**Background**

People who sew at the kitchen or dining table keep their things in a cupboard and carry them out for each job. In a deep basket the small items sink to the bottom. We want a cantilever sewing box: carried shut, then opened on the table into steps.

**Goals**

- Threads, needles, buttons and trimmings each have a place of their own, apart from the tools.
- Spools 45 mm tall stand in every compartment. Shears 250 mm long lie flat in one.
- Open, at least 80 x 80 mm of every compartment lies clear for the hand.
- It carries 0.5 kg in each small compartment and 1.5 kg of tools.
- One hand opens it, with 15 N or less at each pull.
- It stays shut when carried at a tilt of up to 30 degrees, and stays open by itself. Compartments stay level within 3 degrees.
- It doesn't tip over in any open position, even if only the opened compartments are loaded.

**Constraints**

- Shut, it fits a shelf space 420 mm long, 220 mm deep and 310 mm high.
- Fully open, covers included, it takes at most 1.2 m of table.
- Empty mass: at most 2.3 kg.
- The handle takes 150 N upward and a hand 100 mm wide, with 40 mm of room under it.
- Life: 20,000 openings, in heated rooms at 30 to 70 % humidity.
- White, to suit painted furniture.
- Volume: 10,000 a year. Factory cost: at most 22 euros each, with at most 10,000 euros for tooling and jigs.

---

**How many steps**

The brief asks for four small places and one long one. Shears of 250 mm need a full-length base, and the small places go above it in trays. I split the trays into two stacks that open to opposite ends, so that the weights balance when both are out.

One tray a side, with a partition, would be simplest. But a half-length tray is about 148 mm long inside, and halved it leaves some 70 mm, under the 80 mm that a hand needs. Three trays a side would add 60 mm of height, to 340 mm, and miss the shelf. Two trays a side it is: five compartments.

A standing spool of 45 mm, some finger room and the floor settle the tier at 60 mm. The floor's top is 7 mm up, which leaves 53 mm. The base is 335 x 165 mm and each tray 166 x 165 mm, with 3 mm between the stacks.

**One pull for two trays**

Parallel links keep a tray level. If each tray only had short links to the one below, the user would have to draw out each tray in turn. So on each face one long link runs from the base through the middle tray to the top tray, and two short links complete the parallelograms. The top tray then moves twice as far as the middle one.

The pitch between link holes sets the stroke. Shut, a link climbs 60 mm over its 79 mm pitch, so it leans at 49 degrees and spans √(79² − 60²) = 51.4 mm sideways. It swings over centre through 81 degrees and lands with the tray on the same rim, 103 mm further out. Less the 9 mm wall, 94 mm of the middle tray lies open. A pitch of 70 mm would give only 63 mm. A pitch of 90 mm would carry the top tray 63 mm further out and bring a half-loaded box to the point of tipping.

Weight does the latching. A tray's path starts at 41 degrees above the horizontal, so the box must tilt that far before a stack slides open. In the hand, no catch or spring is needed. With 0.5 kg in each, the top tray with its lid and legs weighs about 9.8 N and the middle one 7.1 N. Along that path, the pull is (9.8 + 7.1/2) × cos 49° = 8.7 N, plus a little for the links and friction.

I centre the three pivots on the middle tray's side, 54 mm apart. One board then serves all four places.

**What turns 20,000 times**

A wood screw as a pivot would have its thread in 9 mm of softwood, and the link would work it loose. I use stock M3 binding screws. A 4 mm knurled sleeve is pressed through the whole wall from inside and stands 6 mm out, a nylon washer and the link slip over it, and the screw locks on the sleeve's end. The link turns on steel in a 4.1 mm hole with 0.4 mm of side play, about half of it taken by paint. There are 28 of these pivots, so a catalogue part matters to the cost.

The worst link load comes when someone leans on an open top tray. A full box with both stacks out and their lids back starts to tip at about 41 N on one tray's end. The moment over the base's rim is then about 10.1 N·m, and the links, 41 mm apart square to their length, resist it with 10100/41 = 246 N, or about 123 N on each face. On 5.1 mm of link and a 4 mm sleeve that is 6.0 N/mm², and beech bears about 50. The pine wall governs, with the link 7.6 mm out from its middle: 123/(4 × 9) × (1 + 6 × 7.6/9) = 21 N/mm², where pine bears about 35. Past that, the tray's legs stand on the table and take the rest.

**Legs for the open trays**

With one side open and loaded, its lid back and the rest empty, about 4 N pressed on the top tray's outer end tips the box. A resting hand presses harder than that and could bring down shears and needles. So two beech legs, 20 mm wide and 12 mm thick, hang from each top tray's outer end and stop 3 mm off the table. A tray opens outward over the ones below, so the legs can be fixed. A 3 mm pad keeps them clear of the lower tiers, and they stand out less than the pull between them.

I reckon with a lean of 100 N on one leg and 40 N of drag at its foot. That bends the leg with 40 × 124/480 = 10 N/mm² and pulls a screw with (40 × 160 + 100 × 9)/28 = 260 N at most, which the glue shares. Set down end first, at over 7 degrees, the box lands on its legs, and they lift the stack a little until the box is level. Past about 24 degrees they can push it over centre, and it opens: at 30 degrees the legs reach 7.3 mm below the base, but the stack can rise only 158 × (1 − sin 79.4°) = 2.7 mm.

**A handle that doesn't open the box**

A handle on the top trays would lift them, and lifting is how they open. So the handle stands on the base: two beech uprights and a 20 mm dowel. Two binding screws, 30 mm apart, hold each upright and stop it from swivelling. A 3 mm pad keeps the upright off the trays, which sway a little, and the inner edges are rounded to 2 mm to steer a closing tray in.

The grip's height follows from the lids, which swing up past it. Its axis is 267 mm above the table, and the lid's edge clears the grip by about 11.5 mm. With 150 N at mid-length and rigid ends, the 11.9 mm tenons see 150 × 171/8 = 3.2 N·m, or 19 N/mm², and beech breaks at about 100. Each tenon is glued and cross-pinned, so the grip doesn't hang on glue alone.

**Lids**

A solid panel 165 mm wide would move and cup between 30 and 70 % humidity, so the lids are 9 mm plywood. Each turns on two stock brass hinges at the outer end and comes to rest on the end pull at 141 degrees. That saves a stay, but the pull's line of force passes only 8.9 mm from the hinge pin, while the lid is 168 mm long. A press of 10 N on the lid's edge puts about 190 N on the hinges. I therefore choose a wide lid leaf, which sets its screws 12.5 mm in from the edge.

**Wood, and the shop's work**

Moulded trays would need large moulds for base, tray and lid, which 10,000 euros doesn't buy. Planed strip and sheet need only jigs. Walls are 9 mm pine; in beech they would add about 0.4 kg and break the mass limit. Links, uprights, legs, grip and pulls wear or carry, so they are beech.

Walls are sawn, then routed with 10 mm fingers and a floor groove 3.5 mm deep, which leaves 5.5 mm of wood. Sleeve seats are drilled in a jig. Links are drilled and shaped in one set-up so that their pitches match. The grip is turned and the pulls are cut from dowel. Floors are 3 mm plywood. Everything wooden is painted white.

**Order of assembly**

The base is glued round its floor and gets its feet. The handle is glued, pinned and painted, then lowered over the base and bolted on dry. Pivot sleeves are pressed into base and trays from inside. Each end pull and the legs beside it are glued and screwed on before their tray is glued, because a finished tray is too short for a screwdriver. The trays are stacked shut. The hinges go whole onto the lid, and the rim screws go in with the lid open. Washers, links and locked screws come last.

**Check against the brief**

- Shelf: met, 369 x 191 x 280 mm over pulls and uprights, in 420 x 220 x 310.
- Table: met, about 1,020 mm of 1,200 with both lids back.
- Separate places: met, four trays and the base.
- Spools and shears: met. The depth is 53 mm, and just under 52 mm below the hinge leaves; the base is 317 mm long inside.
- Clear opening: met, 94 x 145 mm at the tightest, between the sleeve heads in the middle trays.
- Contents: met; the base floor sees under 1 N/mm² from 1.5 kg spread over it, the tray floors less, and plywood bears 20.
- Pull: about 9 N before friction, or 12 N if drawn straight out, of 15 N allowed, and about 1 N at a lid; to be tested. With only that stack loaded the box may slide, so rubber under its feet has to be tried.
- Staying shut and open: met in the hand, to about 40 degrees. Set down end first at over 24 degrees, a stack can open.
- Level: parallel by geometry. I estimate about 1 degree of droop from play, of 3 allowed; to be tested.
- Tipping: met. With one side open and loaded, its lid back and the rest empty, 2.8 N·m holds the box down against 1.9 N·m. About 4 N pressed on the tray's outer end then tilts it, but only by 3 mm in 218 mm, or 0.8 degrees, before the legs stand on the table. Their feet lie further out than the tray's end, so a hand on the tray can't tip the box over them. Tools in the base help.
- Handle: met by the sums for 150 N, with 171 mm between the uprights and about 48 mm from the lid pulls up to the grip.
- Mass: not shown; 2.17 kg of 2.3 kg with the legs, which leaves 0.13 kg for paint and denser wood. Paint, 0.05 mm on about 1 m², takes some 0.07 kg of that and pine 7 % denser the rest, so the heaviest boxes may miss the limit; to be weighed, and the pine ordered with a cap on its density.
- Life and humidity: 20,000 loaded openings are to be tested, and the 3 mm gap between the stacks worked out for walls shrunk at 30 %.
- White: met on all the wood.
- Cost and tooling: not costed, legs included; quotes for 10,000 a year must be held against 22 euros a box and 10,000 for tooling. Strip wood, stock pivots, shared boards and one pull for both uses serve them.

Three weak spots remain. The open lid's leverage on its hinges is one: the rim screws' hold under a leaning hand has to be worked out, and a stay added if it falls short. The legs' push on a box set down steeply is another: their feet must be bevelled, rising 7 mm outward, to reach only about 2 mm down at 30 degrees. The third is sway: at the very worst I estimate 2.7 mm at a top tray's corner, or 3.5 mm where the paint has worn off, in 3 mm of room, so a carelessly shut stack may brush the uprights, whose pads must grow to 4 mm.

design.py (build123d, millimetres) builds the pieces and their assembly, and ends with product, the parts list, where each made piece names the folder of its shop programs. Its other words: bodies: what moves as one, the first standing still; joins: how the copies of a body hold; joints: a tree, each at 0 in the pose drawn; stops: copies that meet at the end of a range; loops: pins that close a linkage; order: each copy with the way it comes from, and how far; show: about six seconds of the product at work; carries: the load of its use; yearly: how many are made in a year; spec: the ratings, loads, sizes and flows of such a product.

FILE: design.py
"""Cantilever sewing box: a base, two stacks of two trays on parallel links, two lids and a fixed handle."""
from math import acos, asin, atan2, degrees, hypot, sqrt

from build123d import *


# Base and trays
LENGTH, WIDTH, TIER, WALL = 335, 165, 60, 9
STACK_GAP = 3
TRAY = (LENGTH - STACK_GAP) / 2
TRAY_X = (TRAY - LENGTH) / 2  # middle of the left stack
NOTCHES = 3
FINGER = TIER / (2 * NOTCHES)
EASE = 0.5  # eased edges
GLUE = 0.1  # glue line
FLOOR_T, FLOOR_Z, FLOOR_LAP = 3, 4, 3  # floors, and how far they reach into the walls
GROOVE_W, GROOVE_DEPTH = 3.5, 3.5  # the floor groove takes plywood that is 0.4 over size
GROOVE_END_R, GROOVE_STOP = 6, 7.5  # it runs out in an arc inside the end walls' fingers
FOOT, FOOT_H, FOOT_INSET = 28, 3, 3  # square

# Links
LINK_W, LINK_T, LINK_PITCH, LINK_SPACING = 20, 9, 79, 54
LONG_END, SHORT_END = 14, 12  # wood beyond the last hole
ARCH_R, CORNER_R, EDGE_R = 15, 2, 1  # ends and edges of links and uprights
PIVOT_Z = 33  # height of the pivots in each tier
UPPER, LONG, LOWER = -1, 0, 1  # the three links of a face, from the end toward the handle
LINKS_ON = [(LONG, LOWER), (UPPER, LONG, LOWER), (UPPER, LONG)]  # base, middle tray, top tray
RUN = sqrt(LINK_PITCH**2 - TIER**2)  # the middle tray travels two of these, the top tray four
LEAN = degrees(asin(TIER / LINK_PITCH))
SWING = 180 - 2 * LEAN  # over centre, from rim to rim

# Pivots are stock M3 binding screws: a knurled sleeve is pressed through the wall from inside, washer and link slip over it,
# and the screw locks on its end, so that no thread bears in wood
SLEEVE_D, SLEEVE_L, SLEEVE_THREAD, SLEEVE_HEAD_D, SLEEVE_HEAD_T = 4, 15, 10, 8, 1
WASHER_BORE, WASHER_D, WASHER_T = 4.3, 16, 0.5  # keeps the link off the paint
SLEEVE_SEAT, PIVOT_HOLE = 3.9, 4.1  # in wall and link; the close hole keeps the stack from swaying
SIDE_PLAY = 0.4  # the paint on wall and link takes half of it
CBORE_D, CBORE_DEPTH = 7, WALL + WASHER_T + LINK_T + SIDE_PLAY - SLEEVE_L

# Handle
UPRIGHT_L, UPRIGHT_W, UPRIGHT_T = 277, 24, 13  # thickness over the pad
LEAD_IN_R = 2  # the uprights' inner edges steer a closing tray in
HANDLE_SCREW_Z = (15, 45)
HANDLE_SLEEVE_L = 18  # just short of the counterbore, so that the screw squeezes upright and wall before it locks
HANDLE_HOLE = 4.3  # with room for the paint
PAD_L, PAD_W, PAD_T = 55, 20, 3  # a pad bears on the base and keeps the upright clear of the trays' sway
GRIP_D, GRIP_Z = 20, 264
GRIP_L = WIDTH + 2 * PAD_T
SOCKET_D, SOCKET_DEPTH, TENON_L, TENON_CHAMFER = 12, 8, 7.5, 0.5
GRIP_PIN_D, GRIP_PIN_HOLE, GRIP_PIN_INSET = 2.5, 2.4, 3.5  # a pin crosses each glued tenon, flush and painted over

# Legs hang from the top trays' outer ends, down to the level of the base's underside, and keep a hand from tipping the box
LEG_W, LEG_T, LEG_Y = 20, 15, 60  # thickness with the pad
LEG_TOP = 44  # above the tray's underside, clear of the open lid
LEG_PAD_L, LEG_PAD_W, LEG_SCREW_Z = 36, 16, (12, 32)

# Lids and pulls
LID_T, LID_R = 9, 4
LID_GAP = 0.5  # over the rim at the hinges, so that the lid doesn't bind
PULL_D, PULL_L, PULL_H = 20, 40, 17
PULL_AXIS = PULL_H - PULL_D / 2
PULL_SCREW_Y = (-9, 9)
END_PULL_Z, LID_PULL_INSET = 44, 36
LID_PULL_X = TRAY / 2 - LID_PULL_INSET

# Stock 30 x 30 solid brass butt hinges with unequal leaves; the recess in the rim takes both
HINGE_L, HINGE_Y, HINGE_OUT, KNUCKLES = 30, 41, 2, 4
LEAF_T, HINGE_PLAY, PIN_D, PIN_BORE, HINGE_HOLE_PITCH = 1.6, 0.2, 1.8, 1.9, 18
LID_LEAF_W = 17  # on the wood; it sets the screws 5 diameters back from the edge that the open lid leans on
LID_SCREW_INSET = LID_LEAF_W - WALL / 2
KNUCKLE_D = 2 * LEAF_T + HINGE_PLAY
RECESS_L, RECESS_DEPTH = 31.5, KNUCKLE_D - LID_GAP  # with room for the lid's leaf to float
HINGE_SCREW_Y = [a * HINGE_Y + b * HINGE_HOLE_PITCH / 2 for a in (-1, 1) for b in (-1, 1)]
HINGE_DROP = KNUCKLE_D / 2 - LID_GAP  # of the pin under the rim
HINGE_X, HINGE_Z = -LENGTH / 2 - HINGE_OUT, FOOT_H + 3 * TIER - HINGE_DROP
LID_DIP = degrees(atan2(LID_GAP, HINGE_OUT + TRAY))  # shut, it slopes down onto the inner wall

# Screws (diameter, length) and their holes
PAN_SCREW, PAN_HEAD_D, PAN_HEAD_H = (3, 8), 5.6, 2.4  # ISO 7045 M3, for pivots and handle
PULL_SCREW, RIM_SCREW, LID_SCREW = (3, 20), (2.5, 16), (2.5, 8)  # countersunk wood screws
PULL_HOLE, HINGE_HOLE = 3.4, 2.7
PULL_PILOT, HINGE_PILOT = 2.1, 1.7
PULL_PILOT_DEPTH, RIM_PILOT_DEPTH, LID_PILOT_DEPTH = 13, 15.5, 7
PULL_SINK, HINGE_SINK = 6, 5

STANDING = (Align.CENTER, Align.CENTER, Align.MIN)
FROM_LEFT = (Align.MIN, Align.CENTER)


def pivot_x(tier, link):
    """The pivots are centred on the middle tray, so its sides are alike and it fits either way round."""
    return TRAY_X + (tier - 1) * RUN + link * LINK_SPACING


def side_pivots(tier, hand=1):
    """One stack's pivots on a side wall, from the wall's middle; hand 1 has the outer end on the left, -1 on the right."""
    return [(hand * (pivot_x(tier, link) - (TRAY_X if tier else 0)), PIVOT_Z) for link in LINKS_ON[tier]]


def base_seats():
    return side_pivots(0, 1) + side_pivots(0, -1) + [(0, z) for z in HANDLE_SCREW_Z]


def notch_heights(is_end):
    return [(2 * k + (1.5 if is_end else 0.5)) * FINGER for k in range(NOTCHES)]


def link_holes(count):
    return [((k - (count - 1) / 2) * LINK_PITCH, 0) for k in range(count)]


def lid_stop():
    """The angle at which the lid's rounded edge comes to lie on the end pull."""
    edge = (HINGE_OUT + LID_R, KNUCKLE_D / 2 + LID_T - LID_R)
    pull = (PULL_AXIS - HINGE_OUT, TIER - HINGE_DROP - END_PULL_Z)
    a, b, c = hypot(*edge), hypot(*pull), LID_R + PULL_D / 2
    return 180 + LID_DIP + degrees(atan2(*edge) - atan2(*pull) - acos((a * a + b * b - c * c) / (2 * a * b)))


def wall(length, is_end):
    """A finger-jointed, grooved board along x, its outer face at y = 0."""
    with BuildPart() as p:
        with BuildSketch(Plane.YZ):
            RectangleRounded(WALL, TIER, EASE, align=Align.MIN)
        extrude(amount=length / 2, both=True)
        with BuildSketch():  # the glued body's corners are sanded round
            RectangleRounded(length, 2 * WALL, EASE, align=(Align.CENTER, Align.MIN))
        extrude(amount=TIER, mode=Mode.INTERSECT)
        with BuildSketch(Plane.XZ):
            with Locations([(x, z) for x in (-length / 2, length / 2) for z in notch_heights(is_end)]):
                Rectangle(2 * WALL, FINGER + GLUE)
        extrude(amount=-WALL, mode=Mode.SUBTRACT)
        with BuildSketch(Plane.XY.offset(FLOOR_Z)), Locations((0, WALL - GROOVE_DEPTH + GROOVE_END_R)):
            SlotCenterToCenter(length - 2 * GROOVE_STOP, 2 * GROOVE_END_R)
        extrude(amount=GROOVE_W, mode=Mode.SUBTRACT)
    return p.part


def side_wall(length, seats):
    with BuildPart() as p:
        add(wall(length, is_end=False))
        with Locations(Plane.XZ), Locations(seats):
            Hole(SLEEVE_SEAT / 2)
    return p.part


def make_base_side():
    return side_wall(LENGTH, base_seats())


def make_middle_side():
    return side_wall(TRAY, side_pivots(tier=1))


def make_top_side_left():
    return side_wall(TRAY, side_pivots(tier=2, hand=1))


def make_top_side_right():
    return side_wall(TRAY, side_pivots(tier=2, hand=-1))


def make_end_wall():
    return wall(WIDTH, is_end=True)


def make_hinge_wall():
    with BuildPart() as p:
        add(make_end_wall())
        with BuildSketch(Plane.XY.offset(TIER)), Locations((-HINGE_Y, WALL / 2), (HINGE_Y, WALL / 2)):
            Rectangle(RECESS_L, WALL)
        extrude(amount=-RECESS_DEPTH, mode=Mode.SUBTRACT)
        with Locations([(x, WALL / 2, TIER - RECESS_DEPTH) for x in HINGE_SCREW_Y]):
            Hole(HINGE_PILOT / 2, RIM_PILOT_DEPTH)
        screws = [(x, END_PULL_Z) for x in PULL_SCREW_Y] + [(x, z) for x in (-LEG_Y, LEG_Y) for z in LEG_SCREW_Z]
        with Locations([Plane((x, WALL, z), z_dir=(0, 1, 0)) for x, z in screws]):
            CounterSinkHole(PULL_HOLE / 2, PULL_SINK / 2, counter_sink_angle=90)
    return p.part


def floor_panel(length):
    with BuildPart() as p:
        with BuildSketch():
            Rectangle(length - 2 * (WALL - FLOOR_LAP), WIDTH - 2 * (WALL - FLOOR_LAP))
        extrude(amount=FLOOR_T)
    return p.part


def make_base_floor():
    return floor_panel(LENGTH)


def make_tray_floor():
    return floor_panel(TRAY)


def make_foot():
    with BuildPart() as p:
        with BuildSketch(Plane.YZ):
            Rectangle(FOOT, FOOT_H + FLOOR_Z, align=Align.MIN)
            with Locations((0, FOOT_H)):  # the side wall stands in a rebate and the floor on the top
                Rectangle(WALL - FOOT_INSET, FLOOR_Z, align=Align.MIN, mode=Mode.SUBTRACT)
        extrude(amount=FOOT / 2, both=True)
    return p.part


def make_lid():
    with BuildPart() as p:
        Box(TRAY, WIDTH, LID_T, align=STANDING)
        fillet(p.edges().group_by(Axis.Z)[-1], LID_R)
        with Locations(Rot(180, 0, 0)):
            with Locations([(LID_SCREW_INSET - TRAY / 2, y) for y in HINGE_SCREW_Y]):
                Hole(HINGE_PILOT / 2, LID_PILOT_DEPTH)
            with Locations([(LID_PULL_X, y) for y in PULL_SCREW_Y]):
                CounterSinkHole(PULL_HOLE / 2, PULL_SINK / 2, counter_sink_angle=90)
    return p.part


def make_pull():
    with BuildPart() as p:
        with BuildSketch(Plane.YZ), Locations((0, PULL_AXIS)):
            Circle(PULL_D / 2)
        extrude(amount=PULL_L / 2, both=True)
        fillet(p.edges().filter_by(GeomType.CIRCLE), EASE)
        split(bisect_by=Plane.XY)
        with Locations([(x, 0) for x in PULL_SCREW_Y]):
            Hole(PULL_PILOT / 2, PULL_PILOT_DEPTH)
    return p.part


def arched(length, width):
    """A strip from x = 0 to an arched end."""
    with BuildSketch() as s:
        with Locations((length - ARCH_R, 0)):
            Circle(ARCH_R)
        Rectangle(length - ARCH_R, width, align=FROM_LEFT)
        Rectangle(2 * length, width, align=FROM_LEFT, mode=Mode.INTERSECT)
        fillet(s.edges().filter_by(Axis.X).vertices().group_by(Axis.X)[-1], CORNER_R)
    return s.sketch


def link_bar(holes, end):
    with BuildPart() as p:
        with BuildSketch():
            add(arched((holes - 1) * LINK_PITCH / 2 + end, LINK_W))
            mirror(about=Plane.YZ)
        extrude(amount=LINK_T)
        fillet(p.edges().group_by(Axis.Z)[-1], EDGE_R)
        with Locations((0, 0, LINK_T)), Locations(link_holes(holes)):
            CounterBoreHole(PIVOT_HOLE / 2, CBORE_D / 2, CBORE_DEPTH)
    return p.part


def make_long_link():
    return link_bar(3, LONG_END)


def make_short_link():
    return link_bar(2, SHORT_END)


def make_upright():
    """It lies along x on its pad."""
    with BuildPart() as p:
        with BuildSketch(Plane.XY.offset(PAD_T)):
            add(arched(UPRIGHT_L, UPRIGHT_W))
        extrude(amount=UPRIGHT_T - PAD_T)
        fillet(p.edges().group_by(Axis.Z)[-1], EDGE_R)
        fillet(p.edges().group_by(Axis.Z)[0], LEAD_IN_R)
        with Locations((TIER / 2, 0)):
            Box(PAD_L, PAD_W, PAD_T, align=STANDING)
        with Locations((GRIP_Z, 0, PAD_T)):
            Hole(SOCKET_D / 2, SOCKET_DEPTH)
        with Locations([(x, 0, UPRIGHT_T) for x in HANDLE_SCREW_Z]):
            CounterBoreHole(HANDLE_HOLE / 2, CBORE_D / 2, CBORE_DEPTH)
        with Locations(Plane.XZ), Locations((GRIP_Z, PAD_T + GRIP_PIN_INSET)):
            Hole(GRIP_PIN_HOLE / 2)
    return p.part


def make_leg():
    """It stands along x from its foot, and its pad bears on the hinge wall."""
    with BuildPart() as p:
        with BuildSketch(Plane.XY.offset(PAD_T)):
            add(arched(2 * TIER + LEG_TOP, LEG_W))
        extrude(amount=LEG_T - PAD_T)
        fillet(p.edges().group_by(Axis.Z)[-1], EDGE_R)
        fillet(p.edges().group_by(Axis.Z)[0], EDGE_R)
        with Locations((2 * TIER + sum(LEG_SCREW_Z) / 2, 0)):
            Box(LEG_PAD_L, LEG_PAD_W, PAD_T, align=STANDING)
        with Locations([(2 * TIER + z, 0) for z in LEG_SCREW_Z]):
            Hole(PULL_PILOT / 2, PULL_PILOT_DEPTH)
    return p.part


def make_grip():
    with BuildPart() as p:
        Cylinder((SOCKET_D - GLUE) / 2, GRIP_L + 2 * TENON_L)
        chamfer(p.edges().filter_by(GeomType.CIRCLE), TENON_CHAMFER)
        Cylinder(GRIP_D / 2, GRIP_L)
        chamfer(p.edges().filter_by(GeomType.CIRCLE).group_by(SortBy.RADIUS)[-1], EASE)
        with Locations(Plane.YZ), GridLocations(0, GRIP_L + 2 * GRIP_PIN_INSET, 1, 2):
            Hole(GRIP_PIN_HOLE / 2)
    return p.part


def make_hinge_leaf(width, with_pin):
    """It lies under its axis y and has every other knuckle; the lid's leaf is turned over."""
    pitch = (HINGE_L + HINGE_PLAY) / KNUCKLES
    with BuildPart() as p:
        with BuildSketch(*[Plane.XZ.offset(HINGE_L / 2 - k * pitch) for k in range(0, KNUCKLES, 2)]):
            Circle(KNUCKLE_D / 2)
            with Locations((0, -KNUCKLE_D / 2)):
                Rectangle(HINGE_OUT, LEAF_T, align=Align.MIN)
        extrude(amount=HINGE_PLAY - pitch)
        with Locations((HINGE_OUT + width / 2, 0, -KNUCKLE_D / 2)):
            Box(width, HINGE_L, LEAF_T, align=STANDING)
            with Locations(((width - WALL) / 2, 0, LEAF_T)), GridLocations(0, HINGE_HOLE_PITCH, 1, 2):
                CounterSinkHole(HINGE_HOLE / 2, HINGE_SINK / 2, counter_sink_angle=90)
        with Locations(Plane.XZ):
            if with_pin:
                Cylinder(PIN_D / 2, HINGE_L)
            else:
                Hole(PIN_BORE / 2)
    return p.part


def make_screw(d, length, pan):
    """A cross-recess screw in stock proportions: a pan-head machine screw, or a countersunk wood screw."""
    r = d / 2
    top, tip, point = (PAN_HEAD_H, 0.38 * d, 0.12 * d) if pan else (0, r / 10, 1.2 * d)
    head = [(r, 0), (PAN_HEAD_D / 2, 0), (PAN_HEAD_D / 2, top)] if pan else [(r, -r), (d, 0)]
    with BuildPart() as p:
        with BuildSketch(Plane.XZ) as s:
            Polygon((0, top), (0, -length), (tip, -length), (r, point - length), *head, align=None)
            if pan:
                fillet(s.vertices().group_by(Axis.Y)[-1].sort_by(Axis.X)[-1], r)
        revolve(axis=Axis.Z)
        with BuildSketch(Plane.XZ, Plane.YZ):
            Polygon((-r, top), (-r / 3, top - r), (r / 3, top - r), (r, top), align=None)
        extrude(amount=d / 10, both=True, mode=Mode.SUBTRACT)
    return p.part


def make_washer():
    with BuildPart() as p:
        Cylinder(WASHER_D / 2, WASHER_T, align=STANDING)
        Hole(WASHER_BORE / 2)
    return p.part


def make_sleeve(length):
    """The tapped half of a binding screw, its head under z = 0."""
    with BuildPart() as p:
        with Locations((0, 0, -SLEEVE_HEAD_T)):
            Cylinder(SLEEVE_HEAD_D / 2, SLEEVE_HEAD_T, align=STANDING)
        fillet(p.edges().group_by(Axis.Z)[0], EASE)
        Cylinder(SLEEVE_D / 2, length, align=STANDING)  # without the knurl under the head that keeps it from turning
        with Locations((0, 0, length)):
            Hole(PAN_SCREW[0] / 2, SLEEVE_THREAD)
    return p.part


def make_grip_pin():
    with BuildPart() as p:
        Cylinder(GRIP_PIN_D / 2, UPRIGHT_W, align=STANDING)
        chamfer(p.edges().filter_by(GeomType.CIRCLE), GRIP_PIN_D / 10)
    return p.part


def both(piece, *places):
    """The copies of the left half, then those of the right half, which is the left one turned round."""
    return [Rot(0, 0, turn) * place * piece for turn in (0, 180) for place in places]


def pivot(tier, link, face, out):
    """A place on a link of the left stack, so far out from the front (-1) or back (1) face: z points outward, x up the link."""
    at = Pos(pivot_x(tier, link), face * (WIDTH / 2 + out), FOOT_H + tier * TIER + PIVOT_Z)
    return at * Rot(0, -LEAN, 0) * Rot(-90 * face, 0, 0)


FACES = (-1, 1)  # the back has the same links as the front
PIVOTS = [(tier, link, face) for face in FACES for tier, links in enumerate(LINKS_ON) for link in links]

if __name__ == "__main__":
    turned, over = Rot(0, 0, 180), Rot(180, 0, 0)
    base = Pos(0, 0, FOOT_H)
    middle, top = (Pos(TRAY_X, 0, FOOT_H + tier * TIER) for tier in (1, 2))
    rim_hinge = Pos(HINGE_X, 0, HINGE_Z)
    lid_hinge = rim_hinge * Rot(0, LID_DIP, 0)
    lid = lid_hinge * Pos(HINGE_OUT + TRAY / 2, 0, KNUCKLE_D / 2)
    front, floor = Pos(0, -WIDTH / 2, 0), Pos(0, 0, FLOOR_Z)
    base_end, tray_end = (Pos(-length / 2, 0, 0) * Rot(0, 0, -90) for length in (LENGTH, TRAY))
    end_walls = [base * base_end, middle * tray_end, middle * turned * tray_end, top * turned * tray_end]  # inner ones
    feet = [front * Pos(end * (LENGTH / 2 - WALL - FOOT / 2), FOOT_INSET) for end in (-1, 1)]
    pulls = [top * tray_end * Pos(0, 0, END_PULL_Z) * Rot(90, 0, 0), lid * Pos(LID_PULL_X, 0, LID_T) * Rot(0, 0, 90)]
    pull_screws = [place * over * Pos(y, 0, board) for place, board in zip(pulls, (WALL, LID_T)) for y in PULL_SCREW_Y]
    legs = [top * tray_end * Pos(y, 0, -2 * TIER) * Rot(90, 0, 90) for y in (-LEG_Y, LEG_Y)]
    leg_screws = [leg * over * Pos(2 * TIER + z, 0, WALL) for leg in legs for z in LEG_SCREW_Z]
    leaves = [Pos(0, y, 0) for y in (-HINGE_Y, HINGE_Y)]
    in_rim, in_lid = ([Pos(HINGE_OUT + x, y, -HINGE_PLAY / 2) for y in HINGE_SCREW_Y] for x in (WALL / 2, LID_SCREW_INSET))
    long_links = [pivot(1, LONG, face, WASHER_T) for face in FACES]
    short_links = [pivot(tier, link, face, WASHER_T) for face in FACES for tier, link in ((0.5, LOWER), (1.5, UPPER))]
    pivot_screws = [pivot(*at, SLEEVE_L - WALL) for at in PIVOTS]
    upright = base * front * Rot(90, 0, 90)
    handle_sleeves = [upright * Pos(z, 0, -WALL) for z in HANDLE_SCREW_Z]
    handle_screws = [upright * Pos(z, 0, UPRIGHT_T - CBORE_DEPTH) for z in HANDLE_SCREW_Z]

    assembly = Compound(children=[
        *both(make_base_side(), base * front),  # Base side
        base * floor * make_base_floor(),  # Base floor-1
        *both(make_end_wall(), *end_walls),  # End wall
        *both(make_foot(), *feet),  # Foot
        *both(make_middle_side(), middle * front, middle * turned * front),  # Middle side
        *both(make_top_side_left(), top * front),  # Top side left
        *both(make_top_side_right(), top * turned * front),  # Top side right
        *both(make_hinge_wall(), top * tray_end),  # Hinge wall
        *both(make_tray_floor(), middle * floor, top * floor),  # Tray floor
        *both(make_lid(), lid),  # Lid
        *both(make_pull(), *pulls),  # Pull
        *both(make_screw(*PULL_SCREW, pan=False), *pull_screws),  # Pull screw
        *both(make_leg(), *legs),  # Leg
        *both(make_screw(*PULL_SCREW, pan=False), *leg_screws),  # Leg screw
        *both(make_hinge_leaf(WALL, with_pin=True), *[rim_hinge * at for at in leaves]),  # Hinge tray leaf
        *both(make_hinge_leaf(LID_LEAF_W, with_pin=False), *[lid_hinge * at * over for at in leaves]),  # Hinge lid leaf
        *both(make_screw(*RIM_SCREW, pan=False), *[rim_hinge * at for at in in_rim]),  # Rim screw
        *both(make_screw(*LID_SCREW, pan=False), *[lid_hinge * over * at for at in in_lid]),  # Lid screw
        *both(make_long_link(), *long_links),  # Long link
        *both(make_short_link(), *short_links),  # Short link
        *both(make_washer(), *[pivot(*at, 0) for at in PIVOTS]),  # Washer
        *both(make_sleeve(SLEEVE_L), *[pivot(*at, -WALL) for at in PIVOTS]),  # Sleeve
        *both(make_screw(*PAN_SCREW, pan=True), *pivot_screws),  # Pivot screw
        *both(make_upright(), upright),  # Upright
        *both(make_sleeve(HANDLE_SLEEVE_L), *handle_sleeves),  # Handle sleeve
        *both(make_screw(*PAN_SCREW, pan=True), *handle_screws),  # Handle screw
        base * Pos(0, 0, GRIP_Z) * Rot(90, 0, 0) * make_grip(),  # Grip-1
        *both(make_grip_pin(), upright * Pos(GRIP_Z, UPRIGHT_W / 2, PAD_T + GRIP_PIN_INSET) * Rot(90, 0, 0)),  # Grip pin
    ])

UP, DOWN, BACK, RIGHT = [0, 0, 1], [0, 0, -1], [0, 1, 0], [1, 0, 0]
HALVES = [(0, "left", 1), (1, "right", -1)]  # number, name, and s, which turns x and y round
bodies, joins, joints, loops, stops, order = {}, [], [], [], [], []


def names(piece, half, count=1):
    """The names of a piece's copies in one half."""
    return [f"{piece}-{half * count + k + 1}" for k in range(count)]


def at_pivots(piece, half):
    return dict(zip(PIVOTS, names(piece, half, len(PIVOTS))))


def put(way, *copies, travel=35):
    return {"put": copies, "from": way, "travel": travel}


def glue_up(body, sides, ends, floor, s=1, fitted_end=None):
    """Glues four walls round a floor, and gives the steps. The outer end may come as a group, with its pull on."""
    bodies[body] = [*sides, *ends, floor]
    joins.extend([side, end, "glue"] for side in sides for end in ends)
    joins.extend([floor, board, "glue"] for board in sides + ends)
    return [{"put": sides[:1]}, put([0, s, 0], floor), put([-s, 0, 0], fitted_end or ends[0]),
            put([s, 0, 0], ends[1]), put([0, s, 0], sides[1])]


def press_sleeves(half, s, tier, sides):
    """Presses one stack's sleeves through both sides of a painted tier, from inside, and gives the steps."""
    rows = [[at_pivots("Sleeve", half)[tier, link, face] for link in LINKS_ON[tier]] for face in FACES]
    joins.extend([sleeve, side, "press"] for row, side in zip(rows, sides) for sleeve in row)
    return [put([0, -s * face, 0], *row) for row, face in zip(rows, FACES)]


def stack_on(body, s, steps):
    order.extend([{"group": body, "steps": steps}, put([-s, 0, 1], "@" + body)])


def fit_base():
    """The base, its feet and its handle, which is glued, pinned and painted by itself and then bolted on dry."""
    sides = names("Base side", 0, 2)
    order.extend(glue_up("base", sides, ["End wall-1", "End wall-5"], "Base floor-1") + [put(DOWN, *names("Foot", 0, 4))])
    handle = [{"put": ["Upright-1"]}, put(BACK, "Grip-1"), put(BACK, "Upright-2"), put(RIGHT, *names("Grip pin", 0, 2))]
    order.extend([{"group": "handle", "steps": handle}, put(UP, "@handle", travel=TIER)])
    for half, _, s in HALVES:
        upright, pin = names("Upright", half) + names("Grip pin", half)
        sleeves, screws = (names(piece, half, 2) for piece in ("Handle sleeve", "Handle screw"))
        joins.extend([foot, board, "glue"] for foot in names("Foot", half, 2) for board in ("Base floor-1", sides[half]))
        joins.extend([[upright, "Grip-1", "glue"], [pin, upright, "press"], [pin, "Grip-1", "press"]])
        joins.extend([sleeve, sides[half], "press"] for sleeve in sleeves)
        order.append({"put": sleeves, "path": [[0, s * WIDTH / 2, 0], [TRAY_X, 0, TIER]]})
        order.extend([put([0, -s, 0], *screws), *press_sleeves(half, s, 0, sides[::s])])

def fit_trays(half, stack, s):
    """Two trays and a lid. Each swings over centre, and its weight holds it on a stop both shut and open."""
    middle, top, lid, end = (f"{stack} {body}" for body in ("middle tray", "top tray", "lid", "end"))
    hinge_wall, panel = names("Hinge wall", half) + names("Lid", half)
    middle_sides, top_sides = names("Middle side", half, 2), names("Top side left", half) + names("Top side right", half)
    legs, leg_screws = names("Leg", half, 2), names("Leg screw", half, 4)
    ends, pull_screws, rim_screws, lid_screws = (names(piece, half, 4) for piece in ("End wall", "Pull screw", "Rim screw", "Lid screw"))
    floors, pulls, tray_leaves, lid_leaves = (names(piece, half, 2) for piece in ("Tray floor", "Pull", "Hinge tray leaf", "Hinge lid leaf"))

    stack_on(middle, s, glue_up(middle, middle_sides, ends[1:3], floors[0], s) + press_sleeves(half, s, 1, middle_sides))
    # The end pull and the legs go on first, since a finished tray is too short for a screwdriver
    end_steps = [{"put": [hinge_wall]}, put([-s, 0, 0], pulls[0], *legs), put([s, 0, 0], *pull_screws[:2], *leg_screws)]
    order.append({"group": end, "steps": end_steps})
    stack_on(top, s, glue_up(top, top_sides, [hinge_wall, ends[3]], floors[1], s, "@" + end) + press_sleeves(half, s, 2, top_sides))
    # Each hinge comes pinned in one piece: it is screwed to the lid, and then to the rim while the lid stands open
    hinges = [put(DOWN, *leaves) for leaves in zip(lid_leaves, tray_leaves)]
    stack_on(lid, s, [{"put": [panel]}, put(UP, pulls[1]), put(DOWN, *pull_screws[2:]), *hinges, put(DOWN, *lid_screws)])
    order.append(put(UP, *rim_screws) | {"after": {lid: lid_stop()}})
    bodies[top] += [pulls[0], *pull_screws[:2], *legs, *leg_screws, *tray_leaves, *rim_screws]
    bodies[lid] = [panel, pulls[1], *pull_screws[2:], *lid_leaves, *lid_screws]
    joins.extend([[pulls[0], hinge_wall, "glue"], [pulls[1], panel, "glue"]])
    joins.extend([leg, hinge_wall, "glue"] for leg in legs)
    joints.append({"name": lid, "type": "hinge", "on": top, "moves": lid,
                   "at": [s * HINGE_X, 0, HINGE_Z], "axis": [0, -s, 0], "range": [0, lid_stop()]})
    stops.extend({"joint": lid, "at": at, "between": [panel, stop]} for at, stop in ((0, ends[3]), (lid_stop(), pulls[0])))
    rims = [[middle_sides[0], *names("Base side", half)], [top_sides[0], middle_sides[0]]]
    stops.extend({"joint": f"{stack} stack", "at": at, "between": pair} for at in (0, SWING) for pair in rims)


def fit_links(half, stack, s):
    """Three links on each face make two parallelograms, which share the long link."""
    tiers = ["base", f"{stack} middle tray", f"{stack} top tray"]
    washers, sleeves, screws = (at_pivots(piece, half) for piece in ("Washer", "Sleeve", "Pivot screw"))
    for n, face in enumerate(FACES, 2 * half):
        bars = dict(zip((LONG, LOWER, UPPER), names("Long link", n) + names("Short link", n, 2)))
        here, outward = [at for at in PIVOTS if at[2] == face], [0, s * face, 0]
        layers = [map(washers.get, here), bars.values(), map(screws.get, here)]
        order.extend(put(outward, *copies) for copies in layers)
        for tier, link, _ in here:
            bar, drives = bars[link].lower(), (link, face) == (LONG, FACES[0])  # the hand moves all six by the end pull
            pin = {"at": (Rot(0, 0, 180 * half) * pivot(tier, link, face, WASHER_T)).position, "axis": [0, -s, 0]}
            bodies[tiers[tier]] += [copies[tier, link, face] for copies in (washers, sleeves, screws)]
            if bar not in bodies:
                bodies[bar] = [bars[link]]
                name = f"{stack} stack" if drives else bar
                joints.append({"name": name, "type": "hinge", "on": tiers[tier], "moves": bar, "range": [0, SWING], **pin})
            elif drives:
                joints.append({"name": tiers[tier], "type": "hinge", "on": bar, "moves": tiers[tier], "range": [-SWING, 0], **pin})
            else:
                loops.append({"between": [bar, tiers[tier]], **pin})


fit_base()
for half, stack, s in HALVES:
    fit_trays(half, stack, s)
    fit_links(half, stack, s)

MADE = {
    "pine": ["Base side", "End wall", "Hinge wall", "Middle side",
             "Top side left", "Top side right", "Foot"],
    "beech": ["Long link", "Short link", "Upright", "Grip", "Pull", "Leg"],
    "plywood": ["Base floor", "Tray floor", "Lid"],
}
HINGE = {"bought": "solid brass butt hinge 30 x 30 x 1.6, leaves 11 and 19, antique finish", "material": "brass CW617N",
         "finish": "#4a402c paint"}  # a dark patina on the brass


def bought_sleeve(length):
    thread = {"male": False, "d": PAN_SCREW[0], "pitch": 0.5, "from": [0, 0, length], "to": [0, 0, length - SLEEVE_THREAD]}
    return {"bought": f"binding post M3, knurled sleeve {SLEEVE_D} x {length}, head {SLEEVE_HEAD_D}",
            "material": "cold-heading steel C10C", "finish": "zinc steel", "threads": [thread]}


product = {
    "name": "Cantilever sewing box",
    "yearly": 10000,
    "pieces": {
        **{piece: {"folder": piece.lower().replace(" ", "_"), "material": wood, "finish": "white paint"}
           for wood, pieces in MADE.items() for piece in pieces},
        "Pivot screw": {"bought": "ISO7045 M%gx%g" % PAN_SCREW},  # these and the handle's go in with thread locker
        "Handle screw": {"bought": "ISO7045 M%gx%g" % PAN_SCREW},
        "Pull screw": {"bought": "WOOD %gx%g" % PULL_SCREW},
        "Leg screw": {"bought": "WOOD %gx%g" % PULL_SCREW},
        "Rim screw": {"bought": "WOOD %gx%g" % RIM_SCREW},
        "Lid screw": {"bought": "WOOD %gx%g" % LID_SCREW},
        "Washer": {"bought": f"nylon washer {WASHER_BORE} x {WASHER_D} x {WASHER_T}", "material": "PA6", "finish": "white plastic"},
        "Sleeve": bought_sleeve(SLEEVE_L),
        "Handle sleeve": bought_sleeve(HANDLE_SLEEVE_L),
        "Grip pin": {"bought": f"ISO2338 {GRIP_PIN_D}x{UPRIGHT_W}", "finish": "white paint"},
        "Hinge tray leaf": HINGE,
        "Hinge lid leaf": HINGE,
    },
    "bodies": bodies, "joins": joins, "joints": joints, "loops": loops, "stops": stops, "order": order,
    "carries": [{"on": [copy], "newtons": 5} for copy in names("Tray floor", 0, 4)] + [{"on": ["Base floor-1"], "newtons": 15}],
    "show": [
        {"move": {"left stack": SWING}, "seconds": 1.3},
        {"move": {"right stack": SWING, "left lid": lid_stop()}, "seconds": 1.3},
        {"move": {"right lid": lid_stop()}, "seconds": 1},
        {"move": {"left lid": 0, "right lid": 0}, "seconds": 1.2},
        {"move": {"left stack": 0, "right stack": 0}, "seconds": 1.3},
    ],
    "spec": {
        "size": [350, 180, 270],
        "grams": 2170,
        "loads": [{"on": "Grip-1", "newtons": 150, "way": UP}],
    },
}
